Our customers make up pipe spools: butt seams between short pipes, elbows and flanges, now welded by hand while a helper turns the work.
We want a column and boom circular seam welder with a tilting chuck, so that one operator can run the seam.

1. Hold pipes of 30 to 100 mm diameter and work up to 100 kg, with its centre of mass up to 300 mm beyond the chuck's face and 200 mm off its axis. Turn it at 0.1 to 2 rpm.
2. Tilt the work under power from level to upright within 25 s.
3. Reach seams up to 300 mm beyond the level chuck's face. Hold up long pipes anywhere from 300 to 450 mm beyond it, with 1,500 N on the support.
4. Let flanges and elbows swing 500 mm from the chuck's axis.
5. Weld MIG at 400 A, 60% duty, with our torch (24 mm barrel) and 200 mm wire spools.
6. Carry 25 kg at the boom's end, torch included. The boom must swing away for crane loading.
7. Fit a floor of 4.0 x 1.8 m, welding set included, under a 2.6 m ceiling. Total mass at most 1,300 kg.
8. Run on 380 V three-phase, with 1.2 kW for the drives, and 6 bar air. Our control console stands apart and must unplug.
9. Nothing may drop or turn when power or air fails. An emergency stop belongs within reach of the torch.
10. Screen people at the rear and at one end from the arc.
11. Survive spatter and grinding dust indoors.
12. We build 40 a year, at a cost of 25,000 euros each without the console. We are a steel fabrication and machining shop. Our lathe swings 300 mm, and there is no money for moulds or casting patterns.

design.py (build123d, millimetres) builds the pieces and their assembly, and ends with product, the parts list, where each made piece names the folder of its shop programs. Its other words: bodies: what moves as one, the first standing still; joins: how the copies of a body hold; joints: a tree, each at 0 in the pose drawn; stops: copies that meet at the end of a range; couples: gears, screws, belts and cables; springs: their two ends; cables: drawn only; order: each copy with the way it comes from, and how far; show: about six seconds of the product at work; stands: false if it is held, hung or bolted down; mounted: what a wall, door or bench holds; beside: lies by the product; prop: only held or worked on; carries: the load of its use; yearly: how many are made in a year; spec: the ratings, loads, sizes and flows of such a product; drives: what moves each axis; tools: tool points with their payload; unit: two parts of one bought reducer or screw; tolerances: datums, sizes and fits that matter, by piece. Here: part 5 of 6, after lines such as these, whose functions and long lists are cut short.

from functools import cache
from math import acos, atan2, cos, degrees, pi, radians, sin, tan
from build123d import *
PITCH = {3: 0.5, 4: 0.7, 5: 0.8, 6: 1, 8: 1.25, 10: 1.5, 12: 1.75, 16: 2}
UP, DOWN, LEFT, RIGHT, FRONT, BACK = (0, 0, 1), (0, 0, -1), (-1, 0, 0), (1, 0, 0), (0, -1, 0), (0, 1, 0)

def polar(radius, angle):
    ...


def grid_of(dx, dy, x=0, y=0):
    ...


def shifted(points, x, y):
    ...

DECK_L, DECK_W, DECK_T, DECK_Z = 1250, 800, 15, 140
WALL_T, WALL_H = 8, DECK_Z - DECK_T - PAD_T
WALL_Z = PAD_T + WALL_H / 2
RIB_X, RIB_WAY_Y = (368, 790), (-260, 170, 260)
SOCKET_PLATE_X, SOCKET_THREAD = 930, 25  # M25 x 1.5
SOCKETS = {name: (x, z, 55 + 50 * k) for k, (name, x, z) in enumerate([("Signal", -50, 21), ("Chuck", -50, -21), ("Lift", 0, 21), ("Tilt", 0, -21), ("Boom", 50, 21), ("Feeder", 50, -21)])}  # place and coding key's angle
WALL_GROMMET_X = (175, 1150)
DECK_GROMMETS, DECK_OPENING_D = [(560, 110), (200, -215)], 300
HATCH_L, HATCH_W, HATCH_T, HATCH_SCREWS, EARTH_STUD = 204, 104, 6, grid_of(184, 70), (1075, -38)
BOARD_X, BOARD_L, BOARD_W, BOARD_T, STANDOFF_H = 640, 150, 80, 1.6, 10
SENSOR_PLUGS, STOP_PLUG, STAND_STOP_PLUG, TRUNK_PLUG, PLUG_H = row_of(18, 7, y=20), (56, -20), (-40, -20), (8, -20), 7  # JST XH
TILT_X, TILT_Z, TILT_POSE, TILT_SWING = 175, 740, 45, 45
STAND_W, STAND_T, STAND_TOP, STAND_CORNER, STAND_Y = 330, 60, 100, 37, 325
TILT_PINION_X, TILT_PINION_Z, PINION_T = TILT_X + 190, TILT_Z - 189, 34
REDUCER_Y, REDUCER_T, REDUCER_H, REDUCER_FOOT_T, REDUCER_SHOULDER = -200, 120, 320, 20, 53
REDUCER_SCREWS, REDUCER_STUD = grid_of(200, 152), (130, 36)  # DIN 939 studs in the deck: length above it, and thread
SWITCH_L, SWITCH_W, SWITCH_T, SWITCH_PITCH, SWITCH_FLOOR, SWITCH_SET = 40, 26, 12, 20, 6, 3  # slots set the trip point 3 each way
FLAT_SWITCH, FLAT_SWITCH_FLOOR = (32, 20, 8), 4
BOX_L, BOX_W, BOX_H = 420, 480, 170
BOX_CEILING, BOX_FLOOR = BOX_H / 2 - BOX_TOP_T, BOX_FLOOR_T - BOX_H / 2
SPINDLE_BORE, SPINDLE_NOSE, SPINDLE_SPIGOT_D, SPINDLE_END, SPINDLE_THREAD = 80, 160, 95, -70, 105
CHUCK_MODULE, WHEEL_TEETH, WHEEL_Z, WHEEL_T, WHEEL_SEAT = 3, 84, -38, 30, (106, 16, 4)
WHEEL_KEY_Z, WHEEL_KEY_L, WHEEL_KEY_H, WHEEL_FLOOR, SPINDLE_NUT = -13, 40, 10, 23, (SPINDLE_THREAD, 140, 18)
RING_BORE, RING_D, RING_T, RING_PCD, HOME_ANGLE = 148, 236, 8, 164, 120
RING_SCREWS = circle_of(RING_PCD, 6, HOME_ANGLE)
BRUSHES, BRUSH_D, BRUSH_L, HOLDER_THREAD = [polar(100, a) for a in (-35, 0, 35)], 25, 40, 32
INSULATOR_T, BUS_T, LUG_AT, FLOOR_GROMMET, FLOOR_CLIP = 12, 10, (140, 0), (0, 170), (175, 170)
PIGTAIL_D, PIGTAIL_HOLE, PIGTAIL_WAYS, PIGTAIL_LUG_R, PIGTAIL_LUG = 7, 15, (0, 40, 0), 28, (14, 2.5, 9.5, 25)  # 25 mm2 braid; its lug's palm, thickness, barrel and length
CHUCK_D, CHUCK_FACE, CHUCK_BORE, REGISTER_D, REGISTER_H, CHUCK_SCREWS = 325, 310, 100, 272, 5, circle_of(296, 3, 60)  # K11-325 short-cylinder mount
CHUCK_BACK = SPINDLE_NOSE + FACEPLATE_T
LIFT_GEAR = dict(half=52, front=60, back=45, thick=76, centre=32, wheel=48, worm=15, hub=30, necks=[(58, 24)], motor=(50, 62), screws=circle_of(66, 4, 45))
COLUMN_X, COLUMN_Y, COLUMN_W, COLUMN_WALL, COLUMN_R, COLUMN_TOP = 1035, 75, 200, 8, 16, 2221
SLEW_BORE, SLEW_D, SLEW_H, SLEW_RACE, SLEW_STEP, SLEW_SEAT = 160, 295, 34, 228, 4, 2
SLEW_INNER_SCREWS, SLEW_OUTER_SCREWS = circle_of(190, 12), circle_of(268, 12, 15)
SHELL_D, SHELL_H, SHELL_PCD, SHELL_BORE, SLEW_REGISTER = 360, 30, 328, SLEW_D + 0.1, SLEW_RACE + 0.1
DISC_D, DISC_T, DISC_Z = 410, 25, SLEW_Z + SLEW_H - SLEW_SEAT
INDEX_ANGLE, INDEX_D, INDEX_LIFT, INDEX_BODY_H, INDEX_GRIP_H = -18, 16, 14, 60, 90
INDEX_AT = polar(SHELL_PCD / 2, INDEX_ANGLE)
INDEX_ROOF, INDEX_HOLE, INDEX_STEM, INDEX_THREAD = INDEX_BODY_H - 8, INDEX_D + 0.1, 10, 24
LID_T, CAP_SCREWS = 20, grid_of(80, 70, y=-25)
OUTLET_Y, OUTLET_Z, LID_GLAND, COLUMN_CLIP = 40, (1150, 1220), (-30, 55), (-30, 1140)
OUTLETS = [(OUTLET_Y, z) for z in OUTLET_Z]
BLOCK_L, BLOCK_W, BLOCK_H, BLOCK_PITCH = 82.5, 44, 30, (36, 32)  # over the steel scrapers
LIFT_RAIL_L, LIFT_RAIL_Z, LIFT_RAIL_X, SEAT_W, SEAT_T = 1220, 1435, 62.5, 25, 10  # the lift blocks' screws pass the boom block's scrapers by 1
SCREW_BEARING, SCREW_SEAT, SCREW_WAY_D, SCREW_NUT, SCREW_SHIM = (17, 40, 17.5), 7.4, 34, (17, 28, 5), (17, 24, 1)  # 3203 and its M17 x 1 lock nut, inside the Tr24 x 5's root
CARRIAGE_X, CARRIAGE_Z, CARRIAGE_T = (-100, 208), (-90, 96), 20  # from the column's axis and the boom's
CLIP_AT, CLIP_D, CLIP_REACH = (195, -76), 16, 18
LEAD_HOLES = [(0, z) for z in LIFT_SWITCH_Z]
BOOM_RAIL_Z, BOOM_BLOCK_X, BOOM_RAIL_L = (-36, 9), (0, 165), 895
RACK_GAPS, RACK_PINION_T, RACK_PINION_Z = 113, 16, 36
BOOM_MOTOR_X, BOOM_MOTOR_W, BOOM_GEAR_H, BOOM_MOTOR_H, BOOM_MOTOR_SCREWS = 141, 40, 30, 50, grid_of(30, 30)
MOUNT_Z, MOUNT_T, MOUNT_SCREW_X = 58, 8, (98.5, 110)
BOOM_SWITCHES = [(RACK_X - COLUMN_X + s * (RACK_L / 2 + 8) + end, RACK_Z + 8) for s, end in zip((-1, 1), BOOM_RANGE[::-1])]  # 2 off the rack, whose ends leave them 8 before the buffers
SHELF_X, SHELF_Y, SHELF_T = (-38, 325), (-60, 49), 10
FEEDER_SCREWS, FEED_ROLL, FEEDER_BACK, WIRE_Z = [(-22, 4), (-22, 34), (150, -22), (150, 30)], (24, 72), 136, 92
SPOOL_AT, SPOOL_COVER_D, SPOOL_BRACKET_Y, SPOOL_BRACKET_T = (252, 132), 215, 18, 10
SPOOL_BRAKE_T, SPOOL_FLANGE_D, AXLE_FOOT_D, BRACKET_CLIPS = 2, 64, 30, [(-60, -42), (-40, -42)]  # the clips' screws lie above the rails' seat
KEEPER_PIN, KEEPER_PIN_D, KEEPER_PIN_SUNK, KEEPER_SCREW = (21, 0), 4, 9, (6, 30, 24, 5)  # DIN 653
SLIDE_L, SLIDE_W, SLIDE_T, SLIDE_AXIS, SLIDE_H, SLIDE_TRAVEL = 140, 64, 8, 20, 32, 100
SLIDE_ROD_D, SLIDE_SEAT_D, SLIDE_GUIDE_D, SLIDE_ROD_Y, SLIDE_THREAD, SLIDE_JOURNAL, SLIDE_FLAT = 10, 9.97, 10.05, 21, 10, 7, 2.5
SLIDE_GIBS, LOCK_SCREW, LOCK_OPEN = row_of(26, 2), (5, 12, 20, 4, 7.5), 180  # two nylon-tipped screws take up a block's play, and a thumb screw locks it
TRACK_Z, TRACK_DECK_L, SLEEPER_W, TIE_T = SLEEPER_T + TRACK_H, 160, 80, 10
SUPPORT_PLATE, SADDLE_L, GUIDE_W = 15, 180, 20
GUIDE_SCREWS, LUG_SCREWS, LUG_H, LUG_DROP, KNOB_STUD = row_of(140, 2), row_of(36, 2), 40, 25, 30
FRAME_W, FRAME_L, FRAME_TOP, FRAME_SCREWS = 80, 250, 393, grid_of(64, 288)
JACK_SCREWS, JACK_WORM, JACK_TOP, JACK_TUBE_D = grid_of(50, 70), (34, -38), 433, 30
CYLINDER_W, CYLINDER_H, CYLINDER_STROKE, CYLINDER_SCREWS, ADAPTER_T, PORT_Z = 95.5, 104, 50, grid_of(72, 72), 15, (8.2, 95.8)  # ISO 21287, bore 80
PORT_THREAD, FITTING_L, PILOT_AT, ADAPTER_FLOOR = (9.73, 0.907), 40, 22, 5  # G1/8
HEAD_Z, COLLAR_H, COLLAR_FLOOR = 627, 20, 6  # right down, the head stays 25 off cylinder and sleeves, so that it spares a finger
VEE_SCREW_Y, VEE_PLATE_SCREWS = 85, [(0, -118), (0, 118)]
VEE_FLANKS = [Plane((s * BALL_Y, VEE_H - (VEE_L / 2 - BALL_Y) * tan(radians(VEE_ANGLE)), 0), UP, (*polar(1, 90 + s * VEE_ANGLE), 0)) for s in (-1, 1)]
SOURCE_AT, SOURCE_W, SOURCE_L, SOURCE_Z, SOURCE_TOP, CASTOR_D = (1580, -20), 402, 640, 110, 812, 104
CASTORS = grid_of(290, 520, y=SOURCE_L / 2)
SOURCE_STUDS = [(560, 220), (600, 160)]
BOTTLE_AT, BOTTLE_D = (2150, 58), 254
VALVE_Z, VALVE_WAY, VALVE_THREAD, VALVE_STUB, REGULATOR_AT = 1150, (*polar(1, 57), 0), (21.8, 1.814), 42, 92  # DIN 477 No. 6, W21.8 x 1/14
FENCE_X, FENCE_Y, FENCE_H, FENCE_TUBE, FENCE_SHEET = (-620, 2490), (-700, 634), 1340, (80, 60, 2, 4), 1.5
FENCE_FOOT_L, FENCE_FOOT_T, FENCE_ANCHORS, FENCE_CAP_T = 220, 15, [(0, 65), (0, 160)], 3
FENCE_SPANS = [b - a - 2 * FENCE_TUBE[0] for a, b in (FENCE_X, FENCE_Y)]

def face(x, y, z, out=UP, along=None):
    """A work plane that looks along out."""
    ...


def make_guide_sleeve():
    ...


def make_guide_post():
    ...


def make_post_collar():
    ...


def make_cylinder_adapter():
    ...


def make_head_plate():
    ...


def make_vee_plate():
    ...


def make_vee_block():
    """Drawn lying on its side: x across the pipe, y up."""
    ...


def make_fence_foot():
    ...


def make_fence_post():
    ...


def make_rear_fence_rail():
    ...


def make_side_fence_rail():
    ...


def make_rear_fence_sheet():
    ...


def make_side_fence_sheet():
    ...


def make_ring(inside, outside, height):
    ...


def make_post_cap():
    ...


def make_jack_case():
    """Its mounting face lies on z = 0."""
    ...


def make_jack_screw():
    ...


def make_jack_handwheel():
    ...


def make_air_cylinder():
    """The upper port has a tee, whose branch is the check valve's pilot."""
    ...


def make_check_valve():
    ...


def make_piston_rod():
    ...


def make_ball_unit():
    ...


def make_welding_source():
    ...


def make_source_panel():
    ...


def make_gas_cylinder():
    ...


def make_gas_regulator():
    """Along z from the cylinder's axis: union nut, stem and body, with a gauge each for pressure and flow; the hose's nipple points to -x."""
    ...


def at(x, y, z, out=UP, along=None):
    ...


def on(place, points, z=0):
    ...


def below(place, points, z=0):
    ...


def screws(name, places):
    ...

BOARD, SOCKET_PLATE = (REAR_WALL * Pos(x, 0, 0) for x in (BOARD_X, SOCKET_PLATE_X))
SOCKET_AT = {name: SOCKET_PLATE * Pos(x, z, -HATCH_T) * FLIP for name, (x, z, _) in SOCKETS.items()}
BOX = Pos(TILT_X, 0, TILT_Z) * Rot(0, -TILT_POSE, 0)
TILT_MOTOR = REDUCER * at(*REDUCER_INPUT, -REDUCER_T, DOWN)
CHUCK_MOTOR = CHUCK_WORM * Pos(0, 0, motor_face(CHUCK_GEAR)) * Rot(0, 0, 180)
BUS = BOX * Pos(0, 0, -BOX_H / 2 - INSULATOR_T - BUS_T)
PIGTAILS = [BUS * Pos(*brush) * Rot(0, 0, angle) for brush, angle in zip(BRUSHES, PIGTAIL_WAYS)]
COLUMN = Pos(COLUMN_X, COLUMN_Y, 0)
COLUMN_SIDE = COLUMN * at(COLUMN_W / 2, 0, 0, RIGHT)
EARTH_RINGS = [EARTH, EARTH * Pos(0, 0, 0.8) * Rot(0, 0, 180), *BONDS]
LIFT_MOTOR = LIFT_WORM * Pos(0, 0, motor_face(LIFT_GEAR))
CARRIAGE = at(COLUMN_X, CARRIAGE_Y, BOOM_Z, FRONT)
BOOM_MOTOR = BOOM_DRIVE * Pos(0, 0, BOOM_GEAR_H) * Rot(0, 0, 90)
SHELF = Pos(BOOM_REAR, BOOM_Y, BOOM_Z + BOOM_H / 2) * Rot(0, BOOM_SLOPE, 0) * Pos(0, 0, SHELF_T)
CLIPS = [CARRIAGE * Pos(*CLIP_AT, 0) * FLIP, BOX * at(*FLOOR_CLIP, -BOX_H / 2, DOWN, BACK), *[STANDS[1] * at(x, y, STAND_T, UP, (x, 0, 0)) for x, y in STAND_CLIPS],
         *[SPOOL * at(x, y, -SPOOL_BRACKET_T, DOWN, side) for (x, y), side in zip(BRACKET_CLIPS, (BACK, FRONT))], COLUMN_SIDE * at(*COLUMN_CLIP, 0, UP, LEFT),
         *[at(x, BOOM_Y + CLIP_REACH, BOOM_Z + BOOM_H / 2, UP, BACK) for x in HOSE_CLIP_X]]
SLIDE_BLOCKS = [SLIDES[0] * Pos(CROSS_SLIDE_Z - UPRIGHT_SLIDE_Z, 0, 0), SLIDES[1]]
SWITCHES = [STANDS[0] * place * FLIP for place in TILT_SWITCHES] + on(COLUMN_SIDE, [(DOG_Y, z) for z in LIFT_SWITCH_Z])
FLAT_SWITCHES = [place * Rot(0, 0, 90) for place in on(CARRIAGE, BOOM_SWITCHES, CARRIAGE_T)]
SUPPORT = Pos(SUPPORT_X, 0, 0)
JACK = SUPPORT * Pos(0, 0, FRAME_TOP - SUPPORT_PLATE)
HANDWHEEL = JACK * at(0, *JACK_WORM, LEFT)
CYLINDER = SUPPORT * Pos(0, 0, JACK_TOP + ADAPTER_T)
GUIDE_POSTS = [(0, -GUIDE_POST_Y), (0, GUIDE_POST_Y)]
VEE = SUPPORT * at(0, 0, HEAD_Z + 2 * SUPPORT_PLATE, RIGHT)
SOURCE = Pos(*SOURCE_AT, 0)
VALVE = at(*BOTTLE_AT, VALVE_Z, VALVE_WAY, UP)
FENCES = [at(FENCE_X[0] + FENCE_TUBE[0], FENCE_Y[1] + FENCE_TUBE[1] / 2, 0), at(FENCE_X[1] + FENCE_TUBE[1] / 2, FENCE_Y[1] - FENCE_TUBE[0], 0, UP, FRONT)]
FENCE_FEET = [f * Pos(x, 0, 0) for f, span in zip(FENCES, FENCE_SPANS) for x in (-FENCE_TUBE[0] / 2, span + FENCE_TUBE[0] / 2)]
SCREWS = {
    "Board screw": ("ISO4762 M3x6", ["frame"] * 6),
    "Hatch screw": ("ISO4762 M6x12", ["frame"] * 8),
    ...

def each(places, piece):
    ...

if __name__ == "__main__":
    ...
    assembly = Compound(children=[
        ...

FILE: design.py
        *each(on(SUPPORT, GUIDE_POSTS, FRAME_TOP), make_guide_sleeve()),  # Guide sleeve
        JACK * make_jack_case(),  # Jack case-1
        JACK * make_jack_screw(),  # Jack lead screw-1
        JACK * Pos(0, 0, -49.9) * make_ring(20.1, 51.6, 23.8),  # Jack worm wheel-1
        HANDWHEEL * make_jack_handwheel(),  # Jack handwheel-1
        *screws("Jack mount screw", on(SUPPORT, JACK_SCREWS, FRAME_TOP)),  # Jack mount screw
        SUPPORT * Pos(0, 0, JACK_TOP) * make_cylinder_adapter(),  # Cylinder adapter-1
        *screws("Adapter screw", [SUPPORT * Pos(0, 0, JACK_TOP + ADAPTER_T)]),  # Adapter screw
        CYLINDER * make_air_cylinder(),  # Air cylinder-1
        CYLINDER * make_piston_rod(),  # Piston rod-1
        CYLINDER * at(CYLINDER_W / 2, 0, PORT_Z[0], RIGHT) * make_check_valve(),  # Check valve-1
        *screws("Cylinder screw", below(CYLINDER, CYLINDER_SCREWS, -ADAPTER_FLOOR)),  # Cylinder screw
        *each(on(SUPPORT, GUIDE_POSTS, HEAD_Z - COLLAR_FLOOR), make_guide_post()),  # Guide post
        *each(on(SUPPORT, GUIDE_POSTS, HEAD_Z), make_post_collar()),  # Post collar
        SUPPORT * Pos(0, 0, HEAD_Z) * make_head_plate(),  # Head plate-1
        *screws("Guide post screw", on(SUPPORT, GUIDE_POSTS, HEAD_Z + SUPPORT_PLATE)),  # Guide post screw
        *screws("Piston rod screw", [SUPPORT * Pos(0, 0, HEAD_Z + SUPPORT_PLATE)]),  # Piston rod screw
        SUPPORT * Pos(0, 0, HEAD_Z + SUPPORT_PLATE) * make_vee_plate(),  # Vee plate-1
        *screws("Vee plate screw", on(SUPPORT, VEE_PLATE_SCREWS, HEAD_Z + SUPPORT_PLATE + 7)),  # Vee plate screw
        VEE * make_vee_block(),  # Vee block-1
        *screws("Vee block screw", below(SUPPORT, [(0, -VEE_SCREW_Y), (0, VEE_SCREW_Y)], HEAD_Z + SUPPORT_PLATE)),  # Vee block screw
        *each([VEE * flank.location for flank in VEE_FLANKS], make_ball_unit()),  # Ball unit

        SOURCE * make_welding_source(),  # Welding source-1
        SOURCE * at(0, 0, 0, FRONT) * make_source_panel(),  # Source panel-1
        *each([SOURCE * at(x - 20, y, CASTOR_D / 2, RIGHT) for x, y in CASTORS], make_ring(12, CASTOR_D, 40)),  # Source castor
        Pos(*BOTTLE_AT, 0) * make_gas_cylinder(),  # Gas cylinder-1
        VALVE * make_gas_regulator(),  # Gas regulator-1
        *each(FENCE_FEET, make_fence_foot()),  # Fence foot
        *each([f * Pos(0, 0, FENCE_FOOT_T) for f in FENCE_FEET], make_fence_post()),  # Fence post
        *each([f * Pos(0, 0, FENCE_H) for f in FENCE_FEET], make_post_cap()),  # Post cap
        *each([FENCES[0] * at(0, 0, z, RIGHT, UP) for z in (FENCE_TUBE[0] / 2, FENCE_H - FENCE_TUBE[0] / 2)], make_rear_fence_rail()),  # Rear fence rail
        *each([FENCES[1] * at(0, 0, z, RIGHT, UP) for z in (FENCE_TUBE[0] / 2, FENCE_H - FENCE_TUBE[0] / 2)], make_side_fence_rail()),  # Side fence rail
        FENCES[0] * at(FENCE_SPANS[0] / 2, -20, FENCE_H / 2, FRONT) * make_rear_fence_sheet(),  # Rear fence sheet-1
        FENCES[1] * at(FENCE_SPANS[1] / 2, -20, FENCE_H / 2, FRONT) * make_side_fence_sheet(),  # Side fence sheet-1
    ])


# Parts list. Each moving body bears the name of its joint.

S235, S355, C45, CRMO, FREE_CUT, ALUMINIUM = "mild steel S235", "structural steel S355", "steel C45", "alloy steel 42CrMo4", "free-cutting steel 11SMnPb30", "aluminium 6061-T6"
YELLOW, GREY, RED, GREEN, BROWN, TEAL = "#c9c900 paint", "#6a6670 paint", "#cf6466 paint", "#84d487 paint", "#6b3418 paint", "#14454a paint"
BLUE, MAGENTA, PLUM, VIOLET, LILAC, WHITE, BRONZE = "#14709c paint", "#c812a8 paint", "#7a1272 paint", "#5b3cc4 paint", "#7b72c8 paint", "#f0f0f2 paint", "#4c4018 paint"
BLACKENED, BRIGHT, LAMINATE = "blackened steel", "ground steel", ("phenolic laminate", "#7a4a22 plastic")
FRAME, TILT, CHUCK, SWIVEL, LIFT, BOOM, SADDLE_BODY, AIR_LIFT, TORCH_BODY = (["frame"], ["tilt"], ["chuck"], ["swivel"], ["lift"], ["boom"], ["saddle"], ["air lift"], ["torch cross"])

# Made pieces: material, finish, the body of each copy
MADE = {
    "Deck plate": (S235, YELLOW, FRAME), "Front wall": (S235, YELLOW, FRAME), "Rear wall": (S235, YELLOW, FRAME), "End wall": (S235, YELLOW, FRAME * 2),
    "Deck rib": (S235, YELLOW, FRAME * 2), "Anchor pad": (S235, YELLOW, FRAME * 4), "Board hatch": (S235, YELLOW, FRAME), "Socket plate": (S235, YELLOW, FRAME), "Junction board": ("FR4", "green", FRAME),
    "Stand foot": (S235, GREY, FRAME), "Flanged stand foot": (S235, GREY, FRAME), "Stand switch plate": (S235, GREY, FRAME), "Stand inner plate": (S235, GREY, FRAME), "Stand outer plate": (S235, GREY, FRAME),
    "Stand rear plate": (S235, GREY, FRAME), "Stand edge bar": (S235, GREY, FRAME * 4), "Stand corner bar": (S235, GREY, FRAME * 4), "Stand top bar": (S235, GREY, FRAME * 2),
    "Trunnion housing": (S355, GREY, FRAME * 2), "Stop post": (FREE_CUT, BLACKENED, SCREWS["Stop post screw"][1]), "Tilt stop": (S355, GREY, FRAME * 2), "Tilt dog": (C45, BLACKENED, TILT),
    "Tilt pinion guard": (ALUMINIUM, TEAL, FRAME), "Boom pinion cover": (ALUMINIUM, GREEN, LIFT),
    "Pedestal foot": (S235, BROWN, FRAME), "Pedestal cheek": (S235, BROWN, FRAME * 2), "Pedestal end": (S235, BROWN, FRAME * 2), "Pedestal top": (S235, BROWN, FRAME),
    "Tilt pinion": (CRMO, BLACKENED, ["tilt pinion"]), "Tilt sector": (CRMO, BLACKENED, TILT), "Drive trunnion": (C45, RED, TILT), "Hollow trunnion": (C45, RED, TILT),
    "Box top": (S235, RED, TILT), "Box side": (S235, RED, TILT * 2), "Box end": (S235, RED, TILT * 2), "Box floor": (S235, RED, TILT), "Spindle housing": (S355, RED, TILT),
    "Spindle": (C45, BRIGHT, CHUCK), "Spindle gear": (CRMO, BRIGHT, CHUCK), "Faceplate": (C45, RED, CHUCK), "Chuck pinion": (CRMO, BLACKENED, ["chuck pinion"]),
    "Current ring": ("copper", "copper", CHUCK), "Brush insulator": (*LAMINATE, TILT), "Bus plate": ("copper", "tin", TILT),
    "Brush holder": ("brass C360", "brass", TILT * 3), "Brush spring": ("stainless steel 304", "stainless steel", TILT * 3),
    "Foot plate": (S235, GREEN, FRAME), "Swivel housing": (S235, GREEN, FRAME), "Swivel disc": (S235, GREEN, SWIVEL),
    "Clamp post": (C45, GREEN, FRAME), "Clamp shoe": (CRMO, BLACKENED, FRAME), "Clamp lever": (S235, GREEN, ["swivel clamp"]),
    "Index body": (FREE_CUT, GREEN, SWIVEL), "Index pin": (CRMO, BLACKENED, ["index"]), "Index spring": ("spring steel", "spring steel", SWIVEL), "Index grip": (FREE_CUT, GREEN, ["index"]),
    "Column tube": (S235, GREEN, SWIVEL), "Column lid": (S235, GREEN, SWIVEL), "Column foot": (S235, GREEN, SWIVEL), "Lift rail seat": (S235, GREEN, SWIVEL * 2), "Cap plate": (S235, GREEN, SWIVEL), "Gearbox spacer": (C45, GREEN, SWIVEL),
    "Carriage plate": (S235, GREEN, LIFT), "Nut housing": (S235, GREEN, LIFT), "Lift dog": (S235, GREEN, LIFT), "Boom motor mount": (S235, GREEN, LIFT), "Boom pinion": (CRMO, BLACKENED, ["boom pinion"]),
    "Boom tube": (S235, GREEN, BOOM), "Boom nose": (S235, GREEN, BOOM), "Boom tip plate": (S235, GREEN, BOOM), "Boom rail seat": (S235, GREEN, BOOM), "Boom rack": (C45, BLACKENED, BOOM),
    "Feeder shelf": (S235, GREEN, BOOM), "Spool bracket": (S235, GREEN, BOOM), "Spool axle": (*LAMINATE, BOOM), "Spool keeper": (*LAMINATE, BOOM), "Spool spring": ("spring steel", "spring steel", BOOM),
    "Slide base": (ALUMINIUM, BRONZE, ["boom", "torch height"]), "Slide end": (ALUMINIUM, BRONZE, BOOM * 2 + ["torch height"] * 2), "Slide block": ("brass C360", "brass", ["torch height", "torch cross"]),
    "Slide screw": (FREE_CUT, BLACKENED, ["height knob", "cross knob"]), "Slide knob": (ALUMINIUM, "black paint", ["height knob", "cross knob"]),
    "Drop plate": (S235, WHITE, TORCH_BODY), "Torch arm": (ALUMINIUM, VIOLET, TORCH_BODY), "Torch holder": (ALUMINIUM, VIOLET, TORCH_BODY),
    "Track sleeper": (S235, PLUM, FRAME * 2), "Track beam": (S235, PLUM, FRAME * 2), "Track deck": (S235, PLUM, FRAME), "Track tie": (S235, PLUM, FRAME),
    "Saddle plate": (S235, MAGENTA, SADDLE_BODY), "Saddle guide": (S235, BLACKENED, SADDLE_BODY * 2), "Saddle lug": (S235, BLACKENED, SADDLE_BODY),
    "Support base": (S235, BLUE, SADDLE_BODY), "Support upright": (S235, BLUE, SADDLE_BODY * 2), "Support top": (S235, BLUE, SADDLE_BODY), "Guide sleeve": ("phosphor bronze", "#93b070 paint", SADDLE_BODY * 2),
    "Cylinder adapter": (S235, BLACKENED, ["jack"]), "Guide post": ("hardened shaft steel", "chrome", AIR_LIFT * 2), "Post collar": (FREE_CUT, "zinc steel", AIR_LIFT * 2),
    "Head plate": (S235, "#8fa3a8 paint", AIR_LIFT), "Vee plate": (S235, "#8fa3a8 paint", AIR_LIFT), "Vee block": (ALUMINIUM, WHITE, AIR_LIFT),
    "Fence post": (S235, LILAC, FRAME * 4), "Fence foot": (S235, LILAC, FRAME * 4), "Rear fence rail": (S235, LILAC, FRAME * 2), "Side fence rail": (S235, LILAC, FRAME * 2),
    "Rear fence sheet": ("steel DC01", "#74503f paint", FRAME), "Side fence sheet": ("steel DC01", "#44bb28 paint", FRAME),
}


def thread(d, z0, z1, points=((0, 0),), pitch=None, male=False):
    return [{"male": male, "d": d, "pitch": pitch or PITCH[d], "from": [x, y, z0], "to": [x, y, z1]} for x, y in points]


def cross_thread(d, pitch, plane, z0, z1, male=False):
    return [{"male": male, "d": d, "pitch": pitch, **{end: [round(v, 3) for v in plane.offset(z).origin] for end, z in (("from", z0), ("to", z1))}}]


THREADS = {
    "Spindle": thread(SPINDLE_THREAD, SPINDLE_END, WHEEL_Z - 3, pitch=2, male=True),
    "Brush holder": thread(HOLDER_THREAD, BUS_T + 2, 3, pitch=1.5, male=True), "Bus plate": thread(HOLDER_THREAD, 0, BUS_T, BRUSHES, 1.5),
    "Index body": thread(INDEX_THREAD, -DISC_T, -3, pitch=1.5, male=True), "Swivel disc": thread(INDEX_THREAD, DISC_T, 0, [INDEX_AT], 1.5),
    "Index pin": thread(INDEX_STEM, INDEX_BODY_H + 10, INDEX_BODY_H - 1, male=True), "Index grip": thread(INDEX_STEM, 0, 13),
    "Slide screw": thread(SLIDE_THREAD, SLIDE_L / 2, -SLIDE_L / 2, male=True),
    "Slide block": [{"male": False, "d": SLIDE_THREAD, "pitch": PITCH[SLIDE_THREAD], "from": [(SLIDE_TRAVEL - SLIDE_L) / 2, 0, SLIDE_AXIS], "to": [0, 0, SLIDE_AXIS]}],
    **{f"{name} socket": thread(SOCKET_THREAD, 0, -20, pitch=1.5, male=True) for name in SOCKETS},
    "Standoff": thread(3, -0.75, -6, male=True) + thread(3, STANDOFF_H, 4), "Home switch": thread(12, 0, 33, pitch=1, male=True),
    "Tilt reducer output": thread(12, REDUCER_SHOULDER + PINION_T - 0.5, REDUCER_SHOULDER + PINION_T - 28.5), "Chuck reducer output": thread(8, -78.5, -57),
    "Lift reducer case": thread(5, 0, 10, LIFT_GEAR["screws"]), "Boom reducer case": thread(4, 0, 10, BOOM_MOTOR_SCREWS),
    "Boom reducer output": thread(4, RACK_PINION_Z - MOUNT_Z - MOUNT_T + 0.5, RACK_PINION_Z - MOUNT_Z - MOUNT_T + 10.5),
    "Spindle lock nut": thread(SPINDLE_THREAD, 0, SPINDLE_NUT[2], pitch=2), "Screw lock nut": thread(SCREW_NUT[0], 0, SCREW_NUT[2], pitch=1), "Lift lead screw": thread(SCREW_NUT[0], SCREW_BEARING[2] + 8, SCREW_BEARING[2] - 1.5, pitch=1, male=True),
    "Chuck body": thread(16, CHUCK_BACK - CHUCK_FACE, CHUCK_BACK - CHUCK_FACE + 28, CHUCK_SCREWS),
    "Slewing bearing outer ring": thread(10, 0, 22, SLEW_OUTER_SCREWS) + cross_thread(6, PITCH[6], face(0, SLEW_D / 2, SHELL_H / 2, BACK), 0, -8), "Grease nipple": thread(6, 0, -5.5, male=True),
    "Lift block": thread(5, BLOCK_H, BLOCK_H - 6.5, grid_of(*BLOCK_PITCH)), "Boom block": thread(5, BLOCK_H, BLOCK_H - 6.5, grid_of(*BLOCK_PITCH)),
    "Jack case": thread(8, 0, -14, JACK_SCREWS), "Jack lead screw": thread(8, JACK_TOP - FRAME_TOP + SUPPORT_PLATE, JACK_TOP - FRAME_TOP + SUPPORT_PLATE - 16),
    "Air cylinder": thread(10, 0, 20, CYLINDER_SCREWS) + cross_thread(*PORT_THREAD, face(CYLINDER_W / 2, 0, PORT_Z[0], RIGHT), 0, -9), "Check valve": cross_thread(*PORT_THREAD, Plane.XY, 0, -7, True),
    "Piston rod": thread(12, HEAD_Z - JACK_TOP - ADAPTER_T, HEAD_Z - JACK_TOP - ADAPTER_T - 20),
    "Tilt reducer stud": thread(12, 0, DECK_T, male=True) + thread(12, DECK_T + REDUCER_STUD[0], DECK_T + REDUCER_STUD[0] - REDUCER_STUD[1], male=True),
    "Ball unit": thread(12, 0, -15, male=True), "Saddle clamp stud": thread(10, 0, -KNOB_STUD, male=True),
    "Cable gland": thread(16, 0, -8, pitch=1.5, male=True), "Air coupling": thread(16, 0, -TIE_T, pitch=1.5, male=True),
    "Keeper screw": thread(KEEPER_SCREW[0], 0, -KEEPER_SCREW[1], male=True), "Slide lock": thread(LOCK_SCREW[0], 0, -LOCK_SCREW[1], male=True), "Gib screw": thread(5, 6, 1.2, male=True),
    "Gas cylinder": cross_thread(*VALVE_THREAD, face(0, 0, VALVE_Z, VALVE_WAY, UP), VALVE_STUB, VALVE_STUB - 18, True), "Gas regulator": cross_thread(*VALVE_THREAD, Plane.XY, VALVE_STUB - 13, VALVE_STUB),
}

TILT_UNIT = "gearmotor: IEC 80 induction motor 400 V 0.75 kW 1400 rpm with thermal protector, 8 N m brake and encoder, double worm reducer 300:1 with torque limiter set to 245 N m"
CHUCK_UNIT = "servo gearmotor 230 V 200 W 3000 rpm with 0.6 N m brake and absolute encoder, planetary 5:1 and worm reducer 60:1, slotted output flange"
LIFT_UNIT = "servo gearmotor 230 V 100 W 3000 rpm with 0.35 N m brake and absolute encoder, hollow-shaft worm reducer 30:1"
BOOM_UNIT = "servo gearmotor 48 V 30 W 1000 rpm with 0.2 N m brake and absolute encoder, planetary reducer 100:1"
SCREW_UNIT = "lead screw set Tr24x5, 1300 long, machined end, with bronze nut and safety nut"
JACK_UNIT = "worm gearbox jack 5 kN, 16:1, keyed lead screw Tr20x4, stroke 100, with handwheel"
CHUCK_SET, SOURCE_SET = "three-jaw chuck K11-325 with self-locking scroll", "MIG welding source 380 V 400 A on castors"
LIFT_GUIDE, BOOM_GUIDE = (f"profile rail and carriage 20, standard, with steel scrapers, {length} long, 17.8 kN" for length in (LIFT_RAIL_L, BOOM_RAIL_L))
TRUNNION_SET, SPINDLE_SET = "sealed spherical roller bearing BS2-2212-2RS, 60 x 110 x 34", "taper roller bearing 32022, 110 x 170 x 38"
SLEW_SET, SCREW_SET = "sealed four-point slewing bearing, toothless, 160 x 295 x 34", "double-row angular contact bearing 3203-2RS, 17 x 40 x 17.5"
FEEDER_UNIT, COVER_SET = "wire feeder with 24 V 60 W gearmotor, encoder, sprung idler and gas solenoid", "spool cover for D200, with push-on lid"
KNOB_SET = "star knob 50, M10x30 stud, DIN 6336"
STOP_SET, AIR_SET = "emergency stop button, 2 NC, in a 68 x 68 station with M20 gland", "compact air cylinder 80 x 50, rod extended 15, inside thread M12, double-acting, 6 bar, with 8 mm push-in tee"
SOCKET_INSERTS = {"Signal": "17 poles, 125 V 7 A", "Feeder": "9 poles, 250 V 8 A", **dict.fromkeys(("Chuck", "Lift", "Tilt", "Boom"), "hybrid, 4 power poles 630 V 16 A and 8 signal poles")}

# Bought pieces: catalogue name, material, finish, grams, the body of each copy
BOUGHT = {
    **{f"{name} socket": (f"circular panel socket M23, M25x1.5 thread, {SOCKET_INSERTS[name]}, coding key at {angle} degrees", "brass", "nickel", 90, FRAME) for name, (_, _, angle) in SOCKETS.items()},
    "Cable grommet": ("push-in rubber grommet for a 50 mm hole, bore 42", "rubber", "black rubber", 10, FRAME * 4 + SWIVEL * 2 + TILT + FRAME * 6),
    "Lead grommet": ("push-in rubber grommet for a 12 mm hole, bore 8", "rubber", "black rubber", 1, SWIVEL * 2 + BOOM * 2 + FRAME * 2),
    "Riser grommet": ("push-in rubber grommet for a 110 mm hole, bore 100", "rubber", "black rubber", 28, FRAME),
    "Post cap": ("push-in end cap for tube 80 x 60 x 2", "TPE", "#7b72c8 plastic", 25, FRAME * 4),
    "Earth terminal": ("uninsulated ring terminal for 2.5 mm2, 6.4 hole", "copper", "tin", 1, FRAME * 3 + TILT + SWIVEL), "Earth nut": ("ISO4032 M6", "steel", "zinc steel", 2, FRAME),
    "Cable gland": ("GLAND M16", "PA6", "black plastic", 8, SWIVEL), "Cable clip": ("rubber-lined loop clamp for a 16 mm bundle, M6", "steel", "zinc steel", 15, SCREWS["Clip screw"][1]),
    "Air coupling": ("bulkhead push-in coupling for 8 mm tube, M16x1.5", "brass", "nickel", 35, FRAME * 2),
    "Standoff": ("male-female hexagon standoff M3 x 10 + 6, 5.5 across flats, brass", "brass", "brass", 2, FRAME * 6),
    "Stand dowel": ("ISO2338 10x30", "steel", BRIGHT, 18, FRAME * 2), "Swivel stop pin": ("hardened dowel pin ISO 8734, 10 m6 x 40", "hardened steel", BRIGHT, 24, FRAME + SWIVEL),
    "Trunnion bearing outer ring": (TRUNNION_SET, "bearing steel", BRIGHT, 580, FRAME * 2), "Trunnion bearing inner ring": (TRUNNION_SET, "bearing steel", BRIGHT, 750, TILT * 2),
    "Bore circlip": ("bore circlip DIN 472 110 x 4, groove 114 x 4.15", "spring steel", "blackened spring steel", 65, FRAME * 2),
    "Shaft circlip": ("shaft circlip DIN 471 60 x 2, groove 57 x 2.15", "spring steel", "blackened spring steel", 13, TILT),
    "Trunnion seal": ("rotary shaft seal 58 x 80 x 8, type A, nbr", "rubber NBR", "black rubber", 25, FRAME * 2),
    "Buffer": ("rubber buffer sleeve 32 x 25 for a 24 mm post", "rubber NBR", "black rubber", 10, SWIVEL * 2 + BOOM * 2),
    "Tilt buffer": ("polyurethane buffer sleeve 44 x 32, 90 Shore A, for a 36 mm post", "TPU", "black rubber", 20, FRAME * 2),
    "Limit switch": ("inductive proximity sensor 40 x 26 x 12 with slotted holes, 24 V PNP, range 8 mm", "PBT", "black plastic", 30, FRAME * 2 + SWIVEL * 2),
    "Boom limit switch": ("inductive proximity sensor 32 x 20 x 8, 24 V PNP, range 7 mm", "PBT", "black plastic", 20, LIFT * 2),
    "Home switch": ("inductive proximity sensor M12x1 with lock nut, 24 V PNP, range 4 mm", "brass", "nickel", 25, TILT),
    "Tilt reducer case": (TILT_UNIT, "cast iron", TEAL, 30000, FRAME), "Tilt reducer output": (TILT_UNIT, "bronze and steel", "bronze", 5400, ["tilt pinion"]),
    "Tilt reducer worm": (TILT_UNIT, "steel", BRIGHT, 2500, ["tilt worm"]), "Tilt motor stator": (TILT_UNIT, "aluminium", TEAL, 11000, FRAME), "Tilt motor rotor": (TILT_UNIT, "steel", BRIGHT, 5000, ["tilt rotor"]),
    "Tilt pinion washer": ("washer ISO7094 M12, 44 x 4", "steel", "zinc steel", 43, ["tilt pinion"]), "Chuck pinion washer": ("washer ISO7094 M8, 28 x 3", "steel", "zinc steel", 13, ["chuck pinion"]),
    "Boom pinion washer": ("mudguard washer M4, 4.3 x 16 x 1.5", "steel", "zinc steel", 2, ["boom pinion"]),
    "Spindle bearing outer ring": (SPINDLE_SET, "bearing steel", BRIGHT, 900, TILT * 2), "Spindle bearing inner ring": (SPINDLE_SET, "bearing steel", BRIGHT, 2150, CHUCK * 2),
    "Spindle seal": ("rotary shaft seal 140 x 180 x 15, type A, nbr", "rubber NBR", "black rubber", 170, TILT * 2),
    "Spindle key": ("parallel key DIN6885 A 16 x 10 x 40, steel C45", "steel C45", BRIGHT, 46, CHUCK), "Spindle lock nut": ("self-locking bearing nut M105x2, 140 x 18", "steel", BLACKENED, 850, CHUCK),
    "Current brush": ("copper-graphite brush 25 x 40 with 25 mm2 pigtail, 140 A", "copper-graphite", "#5a4034 plastic", 140, TILT * 3),
    "Brush lug": ("crimp lug 25 mm2, M6", "copper", "tin", 10, TILT * 3), "Cable lug": ("crimp lug 70 mm2, M8", "copper", "tin", 40, TILT),
    "Chuck reducer case": (CHUCK_UNIT, "aluminium", RED, 2600, TILT), "Chuck reducer output": (CHUCK_UNIT, "bronze and steel", "bronze", 1600, ["chuck pinion"]),
    "Chuck reducer worm": (CHUCK_UNIT, "steel", BRIGHT, 800, ["chuck worm"]), "Chuck motor stator": (CHUCK_UNIT, "aluminium", RED, 1100, TILT), "Chuck motor rotor": (CHUCK_UNIT, "steel", BRIGHT, 320, ["chuck rotor"]),
    "Chuck body": (CHUCK_SET, "cast iron", RED, 36000, CHUCK), "Chuck scroll": (CHUCK_SET, "steel", BRIGHT, 9000, CHUCK), "Chuck jaw": (CHUCK_SET, "hardened steel", "#b0585a paint", 2200, ["jaw 1", "jaw 2", "jaw 3"]),
    "Workpiece": ("pipe spool 89 x 4 with elbow and collar", "steel", "#0a8a0a paint", 8200, ["work"]),
    "Foot washer": ("ISO7089 M12", "steel", "zinc steel", 6, FRAME * 4), "Insulator washer": ("ISO7089 M8", "steel", "zinc steel", 2, TILT * 4), "Chuck reducer washer": ("ISO7089 M8", "steel", "zinc steel", 2, TILT * 4),
    "Tilt reducer stud": ("stud DIN 939 M12 x 130, 8.8", "steel", "zinc steel", 125, FRAME * 4), "Tilt reducer nut": ("ISO4032 M12", "steel", "zinc steel", 15, FRAME * 4),
    "Grease nipple": ("straight cone-head grease nipple, M6 thread, 7 across flats", "steel", "zinc steel", 3, FRAME),
    "Clamp bolt": ("ISO4017 M12x35", "steel", "zinc steel", 47, ["swivel clamp"]), "Clamp washer": ("ISO7089 M12", "steel", "zinc steel", 6, FRAME), "Heel pin": ("ISO2338 6x20", "steel", BRIGHT, 4, FRAME),
    "Clamp lining": ("moulded brake lining 32 x 13 x 2, friction 0.4", "friction lining", "#4a4038 plastic", 2, FRAME),
    "Slewing bearing outer ring": (SLEW_SET, "bearing steel", BRIGHT, 5900, FRAME), "Slewing bearing inner ring": (SLEW_SET, "bearing steel", BRIGHT, 4700, SWIVEL),
    "Emergency stop box": (STOP_SET, "PC", "yellow plastic", 140, BOOM + FRAME), "Emergency stop button": (STOP_SET, "PC", "red plastic", 40, BOOM + FRAME),
    "Lift rail": (LIFT_GUIDE, "bearing steel", BRIGHT, 2700, SWIVEL * 2), "Lift block": (LIFT_GUIDE, "bearing steel", BRIGHT, 300, LIFT * 4),
    "Boom rail": (BOOM_GUIDE, "bearing steel", BRIGHT, 1970, BOOM * 2), "Boom block": (BOOM_GUIDE, "bearing steel", BRIGHT, 300, LIFT * 4),
    "Screw bearing outer ring": (SCREW_SET, "bearing steel", BRIGHT, 50, SWIVEL), "Screw bearing inner ring": (SCREW_SET, "bearing steel", BRIGHT, 50, ["lift screw"]),
    "Screw shim ring": ("shim ring 17 x 24 x 1, steel, DIN 988", "steel", BRIGHT, 2, ["lift screw"]),
    "Lift lead screw": (SCREW_UNIT, "steel C45", BRIGHT, 3700, ["lift screw"]), "Lift nut": (SCREW_UNIT, "bronze", "bronze", 380, LIFT), "Safety nut": (SCREW_UNIT, "bronze", "bronze", 170, LIFT),
    "Screw lock nut": ("self-locking bearing nut M17x1, 28 x 5", "steel", BLACKENED, 13, ["lift screw"]), "Lift key": ("parallel key DIN6885 A 5 x 5 x 32, steel C45", "steel C45", BRIGHT, 6, ["lift screw"]),
    "Lift reducer case": (LIFT_UNIT, "aluminium", GREEN, 1500, SWIVEL), "Lift reducer output": (LIFT_UNIT, "bronze and steel", "bronze", 450, ["lift screw"]),
    "Lift reducer worm": (LIFT_UNIT, "steel", BRIGHT, 300, ["lift rotor"]), "Lift motor stator": (LIFT_UNIT, "aluminium", GREEN, 520, SWIVEL), "Lift motor rotor": (LIFT_UNIT, "steel", BRIGHT, 150, ["lift rotor"]),
    "Boom reducer case": (BOOM_UNIT, "steel", GREEN, 220, LIFT), "Boom reducer output": (BOOM_UNIT, "steel", BRIGHT, 150, ["boom pinion"]),
    "Boom motor stator": (BOOM_UNIT, "aluminium", GREEN, 280, LIFT), "Boom motor rotor": (BOOM_UNIT, "steel", BRIGHT, 80, ["boom rotor"]),
    "Wire feeder": (FEEDER_UNIT, "aluminium", GREEN, 4500, BOOM), "Feed roll": (FEEDER_UNIT, "hardened steel", BRIGHT, 400, ["wire feed"]),
    "Spool cover": (COVER_SET, "ABS", "#84d487 plastic", 140, BOOM), "Spool lid": (COVER_SET, "ABS", "#84d487 plastic", 220, BOOM), "Wire spool": ("welding wire 1.2 mm, 5 kg on a D200 spool", "steel", "copper", 5300, ["spool"]),
    "Spool brake washer": ("felt washer 52 x 63 x 2.5", "felt", "grey felt", 1, BOOM), "Keeper pin": ("ISO2338 4x20", "steel", BRIGHT, 2, BOOM),
    "Keeper screw": ("knurled thumb screw M6 x 30, low, head 24 x 5", "stainless steel 303", "stainless steel", 24, BOOM),
    "Slide lock": ("knurled thumb screw M5 x 12, with collar, head 20 x 11.5", "stainless steel 303", "stainless steel", 16, ["height lock", "cross lock"]),
    "Gib screw": ("set screw with nylon tip M5 x 6, socket 2.5", "steel", BLACKENED, 0.5, ["torch height"] * 2 + TORCH_BODY * 2),
    "Slide rod": ("hardened and ground shaft 10 m6 x 156", "hardened steel", BRIGHT, 96, BOOM * 2 + ["torch height"] * 2),
    "Torch": ("straight MIG machine torch 400 A, insulated 24 mm barrel", "copper", VIOLET, 700, TORCH_BODY),
    "Saddle clamp knob": (KNOB_SET, "PA6-GF30", "black plastic", 34, ["saddle clamp"]), "Saddle clamp stud": (KNOB_SET, "steel", "zinc steel", 29, ["saddle clamp"]),
    "Jack case": (JACK_UNIT, "aluminium", "#8448d0 paint", 1600, SADDLE_BODY), "Jack lead screw": (JACK_UNIT, "steel", BRIGHT, 550, ["jack"]),
    "Jack worm wheel": (JACK_UNIT, "bronze", "bronze", 350, ["jack wheel"]), "Jack handwheel": (JACK_UNIT, "steel", "#2c1460 paint", 220, ["jack handwheel"]),
    "Air cylinder": (AIR_SET, "aluminium", "#2a1c50 paint", 1500, ["jack"]), "Piston rod": (AIR_SET, "stainless steel", "stainless steel", 265, AIR_LIFT),
    "Check valve": ("pilot-operated check valve G1/8, 10 bar, with 8 mm and 4 mm push-in ports", "brass", "nickel", 45, ["jack"]),
    "Ball unit": ("ball transfer unit, 30 mm steel ball, M12 stud, 2.5 kN", "steel", "zinc steel", 340, AIR_LIFT * 2),
    "Welding source": (SOURCE_SET, "steel", "#dcdad6 paint", 88000, FRAME), "Source panel": (SOURCE_SET, "steel", "#8c1090 paint", 600, FRAME), "Source castor": (SOURCE_SET, "PA6", "white plastic", 350, FRAME * 4),
    "Gas cylinder": ("shielding gas cylinder 40 L with valve", "steel", "#b066b4 paint", 60000, FRAME),
    "Gas regulator": ("argon and CO2 cylinder regulator, W21.8 x 1/14, 200 bar to 4 bar, with flow gauge 0 to 30 L/min", "brass", "brass", 900, FRAME),
}
COPIES = {name: row[-1] for table in (MADE, BOUGHT, SCREWS) for name, row in table.items()}


def copies(*names):
    """"Pin" is every copy, "Pin-2" one, and ("Pin", 3, 6) a run of them."""
    found = []
    for name in names:
        if isinstance(name, tuple):
            found += [f"{name[0]}-{k}" for k in range(name[1], name[2] + 1)]
        else:
            found += [f"{name}-{k + 1}" for k in range(len(COPIES[name]))] if name in COPIES else [name]
    return found


def joined(how, first, *others):
    return [[other, copies(first)[0], how] for other in copies(*others)]


def paired(how, name, *partners):
    return [[a, b, how] for a, b in zip(copies(name), copies(*partners))]


def spot(place, x=0, y=0, z=0):
    return [round(v, 3) for v in (place * Pos(x, y, z)).position]


def way(place, direction=UP):
    return [round(v, 6) for v in (place * Pos(direction)).position - place.position]


def joint(name, kind, parent, place, direction=UP, **more):
    return {"name": name, "type": kind, "on": parent, "moves": name, "at": spot(place), "axis": way(place, direction), **more}


def put(direction, travel, *names):
    return {"put": copies(*names), "from": list(direction), "travel": travel}


def group(name, first, *steps):
    return {"group": name, "steps": [{"put": copies(*first)}, *steps]}


def stand_weldment(k, *posts):
    inner, outer = STAND_PLATES[k]
    return group(f"stand {k}", [STAND_FEET[k]], put(UP, 20, inner), *posts, put(UP, 700, ("Stand edge bar", 2 * k - 1, 2 * k)), put(UP, 60, ("Stand corner bar", 2 * k - 1, 2 * k)),
                 put(UP, 30, f"Stand top bar-{k}"), put(SIDES[k], 30, outer))


def bearing_steps(k):
    inboard = SIDES[3 - k]
    return [put(inboard, 70, f"Trunnion housing-{k}"), put(inboard, 25, ("Trunnion housing screw", 6 * k - 5, 6 * k)),
            put(inboard, 50, f"Trunnion bearing outer ring-{k}", f"Trunnion bearing inner ring-{k}"), put(inboard, 15, f"Bore circlip-{k}")]


def slide_steps(k, toward_knob):
    away, side = [-v for v in toward_knob], SLIDE_BLOCKS[k - 1]
    return [put(LEFT, 20, f"Slide base-{k}"), put(LEFT, 20, ("Slide mount screw", 4 * k - 3, 4 * k)), put(away, 20, f"Slide end-{2 * k - 1}"), put(away, 20, ("Slide end screw", 4 * k - 3, 4 * k - 2)),
            put(toward_knob, 170, ("Slide rod", 2 * k - 1, 2 * k)), put(toward_knob, 130, f"Slide block-{k}"), put(toward_knob, 170, f"Slide screw-{k}"), put(toward_knob, 35, f"Slide end-{2 * k}"),
            put(toward_knob, 20, ("Slide end screw", 4 * k - 1, 4 * k)), put(toward_knob, 20, f"Slide knob-{k}"), put(LEFT, 12, f"Knob set screw-{k}"),
            put(way(side, FRONT), 10, ("Gib screw", 2 * k - 1, 2 * k)), put(way(side, BACK), 15, f"Slide lock-{k}")]


def stop_steps(k, out):
    return [put(out, 10, ("Stop post", 2 * k - 1, 2 * k)), put(out, 35, ("Stop post screw", 2 * k - 1, 2 * k)), put(out, 30, ("Buffer", 2 * k - 1, 2 * k))]


def switch_steps(k, out):
    return [put(out, 15, *copies("Limit switch", "Boom limit switch")[2 * k - 2:2 * k]), put(out, 20, ("Switch screw", 4 * k - 3, 4 * k))]


def clip_steps(first, last, out):
    return [put(out, 10, ("Cable clip", first, last)), put(out, 20, ("Clip screw", first, last))]


def bond_steps(k, out):
    return [put(out, 10, f"Earth terminal-{k + 2}"), put(out, 15, f"Bond screw-{k}")]


def fence_weldment(k, side):
    feet, posts, caps = ((name, 2 * k - 1, 2 * k) for name in ("Fence foot", "Fence post", "Post cap"))
    return group(f"{side} fence", [f"{side} fence rail-1"], put(UP, 90, posts), put(DOWN, 20, feet), put(UP, 90, f"{side} fence rail-2"), put((FRONT, LEFT)[k - 1], 30, f"{side} fence sheet"), put(UP, 20, caps))


SIDES, STAND_PLATES = {1: FRONT, 2: BACK}, {1: ("Stand switch plate", "Stand outer plate"), 2: ("Stand inner plate", "Stand rear plate")}
STAND_FEET = {1: "Flanged stand foot", 2: "Stand foot"}
NOSE, TAIL = way(BOX), way(BOX, DOWN)


def via(body, place, point, direction):
    return body, spot(place, *point), way(place, direction)


def fixed(x, y, z, direction):
    return "frame", (x, y, z), direction


def lane(stations, across=0, over=0):
    """One cable's place in a bundle, carried along its way without twist."""
    before, side, beside = Vector(stations[0][2]), face(0, 0, 0, tuple(stations[0][2])).x_dir, []
    for body, point, direction in stations:
        ahead = Vector(direction).normalized()
        side -= (before + ahead) * side.dot(ahead) / (1 + before.dot(ahead))
        beside.append((body, Vector(point) + side * across + ahead.cross(side) * over, ahead))
        before = ahead
    return beside


def cable(d, colour, *stations):
    return {"d": d, "finish": colour if colour == "copper" else f"{colour} rubber",
            "through": [[body, [round(v, 1) for v in point], [round(v, 3) for v in Vector(direction).normalized()]] for body, point, direction in stations]}


def socket(name, direction=DOWN):
    return via("frame", SOCKET_AT[name], (0, 0, -20), direction)


def plug(place):
    return via("frame", BOARD, (*place, STANDOFF_H + BOARD_T + PLUG_H), UP)


def rib(k, hole, direction):
    return fixed(RIB_X[k] + WALL_T / 2, RIB_WAY_Y[hole], WALL_Z, direction)


def riser(x):
    """Through the swivel's middle; the next 650 mm take its twist."""
    return [via("frame", COLUMN, (x, 0, DECK_Z), UP), via("swivel", COLUMN, (x, 0, 800), UP)]


def outlet(k):
    return [via("swivel", COLUMN, (20 - 50 * k, OUTLET_Y / 2, OUTLET_Z[k] - 100), UP), via("swivel", COLUMN_SIDE, (*OUTLETS[k], 0), UP)]


def clip(k, direction):
    return via(COPIES["Cable clip"][k], CLIPS[k], (-CLIP_REACH, 0, CLIP_D / 2 + 2), direction)


def switch(k, body):
    return via(body, SWITCHES[k], (SWITCH_L / 2, 0, SWITCH_T / 2), LEFT)


def earth_ring(k, direction):
    return via(COPIES["Earth terminal"][k], EARTH_RINGS[k], (21.5, 0, 2.2), direction)


def to_feeder(k, over=0):
    """Up round the shelf's low end, in front of the rails' seat; through a clip on the spool's bracket, and on into the feeder."""
    x, z = shifted([BRACKET_CLIPS[k]], SPOOL_AT[0], SPOOL_AT[1] + (2 * k - 1) * CLIP_REACH + over)[0]
    y = SPOOL_BRACKET_Y + SPOOL_BRACKET_T + CLIP_D / 2 + 2
    return [via("boom", SHELF, (SHELF_X[1] + z - 30, y, -20), UP), *[via("boom", SHELF, (along, y, z), LEFT) for along in (SHELF_X[1] - 50, x)], via("boom", SHELF, (FEEDER_BACK, y - 2, z), LEFT)]


def pigtail(place):
    """Out through the holder's floor and round to its lug, in a loop that gives as the brush wears."""
    r, end, mouth = 3 * PIGTAIL_D, PIGTAIL_LUG_R + PIGTAIL_LUG[3], -PIGTAIL_LUG[2] / 2
    brush = WHEEL_Z - RING_T - BRUSH_L + BOX_H / 2 + INSULATOR_T + BUS_T
    return [via("tilt", place, point, direction) for point, direction in [((0, 0, brush), DOWN), ((0, 0, mouth - r), DOWN), ((r, 0, mouth - 2 * r), RIGHT),
                                                                          ((end, 0, mouth - 2 * r), RIGHT), ((end + r, 0, mouth - r), UP), ((end, 0, mouth), LEFT)]]

TO_BOX = [fixed(TILT_X, DECK_W / 2 + 55, TILT_Z - 70, UP), fixed(TILT_X, STAND_Y + STAND_T + 5, TILT_Z, FRONT),
          via("tilt", BOX, (0, BOX_W / 2, 0), FRONT), via("tilt", BOX, (*FLOOR_GROMMET, BOX_FLOOR), DOWN), via("tilt", BOX, (*FLOOR_GROMMET, -BOX_H / 2 - 5), DOWN)]
TO_REAR = [rib(0, 2, LEFT), fixed(WALL_GROMMET_X[0], DECK_W / 2 - 5, WALL_Z, BACK), fixed(WALL_GROMMET_X[0] - 12, DECK_W / 2 + 55, DECK_Z, UP)]
TO_SWITCHES = [fixed(BOARD_X - 60, -100, WALL_Z, FRONT), rib(0, 0, LEFT), fixed(*DECK_GROMMETS[1], DECK_Z - 10, UP), fixed(TILT_X, 12 - STAND_Y, 380, UP)]
SIGNAL_RISER = [rib(1, 1, RIGHT), fixed(COLUMN_X - 110, COLUMN_Y + 20, WALL_Z, (2, -1, 0)), *riser(-30)]
SUPPLY_RISER = [fixed(WALL_GROMMET_X[1], DECK_W / 2, WALL_Z, FRONT), fixed(COLUMN_X + 30, COLUMN_Y + 100, WALL_Z - 10, (-1, -4, 0)), *riser(25), *outlet(0)]
FEEDER_LOOP = [via("swivel", COLUMN, (195, 70, 1050), DOWN), via("swivel", COLUMN, (340, -30, 870), (3, -2, 0))]
CARRIAGE_LOOP = [via("swivel", COLUMN_SIDE * Pos(*OUTLETS[1]), (-30, -12, 32), (-3, -2, 0)), *[via("swivel", CLIPS[6], (-CLIP_REACH, y, CLIP_D / 2 + 2), BACK) for y in (-7, 7)],
                 via("swivel", COLUMN, (165, -12, 980), DOWN), via("swivel", COLUMN, (177, -70, 910), FRONT), via("lift", CARRIAGE, (177, -300, 20), BACK), clip(0, FRONT)]

# The console holds the isolator and a breaker for each drive. The drives' and the 24 V rails come from it through six sockets, each keyed to its own plug;
# every motor cable has its earth core, bonded at the socket.
#   380 to 400 V three-phase, 4 A, from a 0.75 kW inverter: tilt motor (2 A, 3.5 A peak)
#   230 V, 6 A, from two servo drives: chuck motor (1.6 A, 4.8 A peak) and lift motor (1.1 A, 3.3 A peak)
#   48 V, 3 A, from a servo drive: boom motor (1 A, 3 A peak)
#   24 V, 10 A, from the power supply: feeder motor by its speed controller (2.5 A, 5 A peak); brakes and gas solenoid by relay outputs
#   24 V, fused at 0.5 A on the junction board: six limit switches and the home switch, each to a PLC input
#   Welding current, 400 A at 60% duty, from the source: 70 mm2 to the feeder's insulated wire path and the torch; back through work, jaws,
#   chuck, faceplate, spindle, gear, ring, brushes, their bolted pigtails and the bus plate, whose mating faces are masked from the paint, as the earth points are
# Each motor has one hybrid cable for power, brake and encoder, which returns to its drive.
# Both stop buttons' contacts go in series over the junction board to the console's safety relay. It takes the torque off all drives,
# drops the brakes, and stops arc and wire. The air lift's regulator and 5/3 valve are in the console: without power that valve vents both tubes,
# and the check valve on the cylinder holds the head where it is. The gas cylinder's regulator gives the hose 4 bar at most.
CABLES = [
    # Junction board to the signal socket
    cable(10, "grey", plug(TRUNK_PLUG), *lane([rib(1, 2, RIGHT)], 11), socket("Signal", UP)),
    # Earth wires, on bare metal: from the 400 V socket to the platform's own stud, across the swivel, and across the tilt
    cable(3.5, "green", *lane([socket("Tilt")], 0, 9), fixed(SOCKET_PLATE_X + 50, DECK_W / 2 - 60, WALL_Z - 40, RIGHT), earth_ring(0, LEFT)),
    cable(3.5, "green", earth_ring(1, RIGHT), fixed(EARTH_STUD[0] + 40, DECK_W / 2 - 40, WALL_Z - 40, FRONT), fixed(COLUMN_X - 15, COLUMN_Y + 40, WALL_Z - 40, (-1, -5, 0)), *lane(riser(-20), 0, -25),
          *lane(outlet(1) + CARRIAGE_LOOP[:3], -6, 0), earth_ring(4, LEFT)),
    cable(3.5, "green", earth_ring(2, RIGHT), *lane(TO_BOX, -2, 12), via("tilt", BOX, (-14, 196, -108), (-1, 1, 0)), earth_ring(3, LEFT)),
    # Tilt motor and its limit switches
    cable(12, "orange", socket("Tilt"), *lane([rib(1, 2, LEFT)], -4, -8), fixed(*DECK_GROMMETS[0], DECK_Z - 10, UP), fixed(*DECK_GROMMETS[0], DECK_Z + 20, UP),
          via("frame", TILT_MOTOR, (100, 49, 110), FRONT)),
    *[cable(4, "grey", plug(SENSOR_PLUGS[k]), *lane(TO_SWITCHES, 3 * s), fixed(TILT_X + 60 * s, SWITCH_T / 2 - STAND_Y, TILT_Z - 230, (s, 0, 2)), switch(k, "frame")) for k, s in enumerate((-1, 1))],
    # Chuck motor, home switch and welding return, through the hollow trunnion
    cable(10, "orange", socket("Chuck"), *lane([rib(1, 2, LEFT)], -4, 10), *lane(TO_REAR, -6), *lane([clip(3, BACK)], -2), *lane(TO_BOX, -9, 2), via("tilt", BOX, (-90, 160, -135), LEFT),
          via("tilt", BOX, (-302, 150, -129), LEFT), via("tilt", CHUCK_MOTOR, (40, 0, 101), LEFT)),
    cable(4, "grey", plug(SENSOR_PLUGS[2]), *lane(TO_REAR, 6), *lane([clip(3, BACK)], 5.5), *lane(TO_BOX, -4, -9), via("tilt", BOX, (-20, 120, -150), (-2, -5, 0)), via("tilt", BOX, (*RING_SCREWS[0], -BOX_H / 2 - 14), UP)),
    cable(15, "black", via("frame", SOURCE, (-SOURCE_W / 2 - 20, *SOURCE_STUDS[1]), LEFT), fixed(1100, 570, 9, LEFT), fixed(400, 520, 9, LEFT), clip(2, FRONT), *lane(TO_BOX, 8),
          via("tilt", BOX, (64, 167, -148), RIGHT), clip(1, BACK), via("tilt", BOX, (250, 76, -105), FRONT), via("tilt", BUS, (LUG_AT[0] + 42, 0, -8.5), LEFT)),
    *[cable(PIGTAIL_D, "copper", *pigtail(place)) for place in PIGTAILS],
    # Lift motor and its limit switches, inside the column
    cable(9, "orange", socket("Lift"), fixed(COLUMN_X - 10, COLUMN_Y + 110, WALL_Z, FRONT), *lane(riser(-5), 0, 20), via("swivel", COLUMN, (*LID_GLAND, COLUMN_TOP - 2 * LID_T), UP),
          via("swivel", COLUMN, (*LID_GLAND, COLUMN_TOP + 30), UP), via("swivel", COLUMN, (-70, -20, COLUMN_TOP + 100), (-1, -1, 0)), via("swivel", LIFT_MOTOR, (35, 0, 53), LEFT)),
    *[cable(4, "grey", plug(SENSOR_PLUGS[3 + k]), *lane(SIGNAL_RISER, *polar(6, 72 * k)), via("swivel", COLUMN, (50, y, z - 40), UP), via("swivel", COLUMN_SIDE, (y, z, -COLUMN_WALL), UP),
            via("swivel", COLUMN_SIDE, (y, z, 0), UP), via("swivel", COLUMN_SIDE, (y - 16, z, 16), LEFT), switch(2 + k, "swivel")) for k, (y, z) in enumerate(LEAD_HOLES)],
    # Boom motor and its limit switches, by a hanging loop to the carriage
    cable(8, "orange", socket("Boom"), fixed(COLUMN_X, COLUMN_Y + 90, WALL_Z - 10, FRONT), *riser(-5), *lane(outlet(1) + CARRIAGE_LOOP, 0, 3), via("lift", BOOM_MOTOR, (70, 0, 0), UP), via("lift", BOOM_MOTOR, (30, 0, 41), LEFT)),
    *[cable(4, "grey", plug(SENSOR_PLUGS[5 + k]), *lane(SIGNAL_RISER, *polar(6, 216 + 72 * k)), *lane(outlet(1) + CARRIAGE_LOOP, 5 * k - 2.5, -4), via("lift", CARRIAGE, (160 + 20 * k, 15, -26), BACK), via("lift", CARRIAGE, (max(x, 110), 95, -24), BACK),
            via("lift", CARRIAGE, (max(x, 85), 125, 4), (k - 1, 0, 1)), via("lift", CARRIAGE, (x, 96, CARRIAGE_T + 6), FRONT), via("lift", FLAT_SWITCHES[k], (FLAT_SWITCH[0] / 2, 0, FLAT_SWITCH[2] / 2), LEFT))
      for k, (x, _) in enumerate(BOOM_SWITCHES)],
    # Feeder control, welding current, gas and the stop button's lead, by a hanging loop to the boom's tail
    cable(8, "grey", socket("Feeder"), fixed(COLUMN_X + 10, COLUMN_Y + 80, WALL_Z - 30, FRONT), *lane(riser(5), 0, -20), *lane(outlet(0) + FEEDER_LOOP, 9, -7), *to_feeder(1, -4)),
    cable(15, "black", via("frame", SOURCE, (-SOURCE_W / 2 - 20, *SOURCE_STUDS[0]), LEFT), *lane(SUPPLY_RISER + FEEDER_LOOP, 0, 8), *to_feeder(0)),
    cable(8, "black", via("frame", VALVE, (-45, 0, REGULATOR_AT), LEFT), via("frame", VALVE, (-280, 0, 180), LEFT), via("frame", VALVE, (200 - VALVE_Z, 0, 230), LEFT),
          fixed(BOTTLE_AT[0] - 200, 440, 6, LEFT), fixed(1400, 440, 6, LEFT), fixed(1230, 500, 30, LEFT), *lane(SUPPLY_RISER + FEEDER_LOOP, -5, -8), *to_feeder(1, 4)),
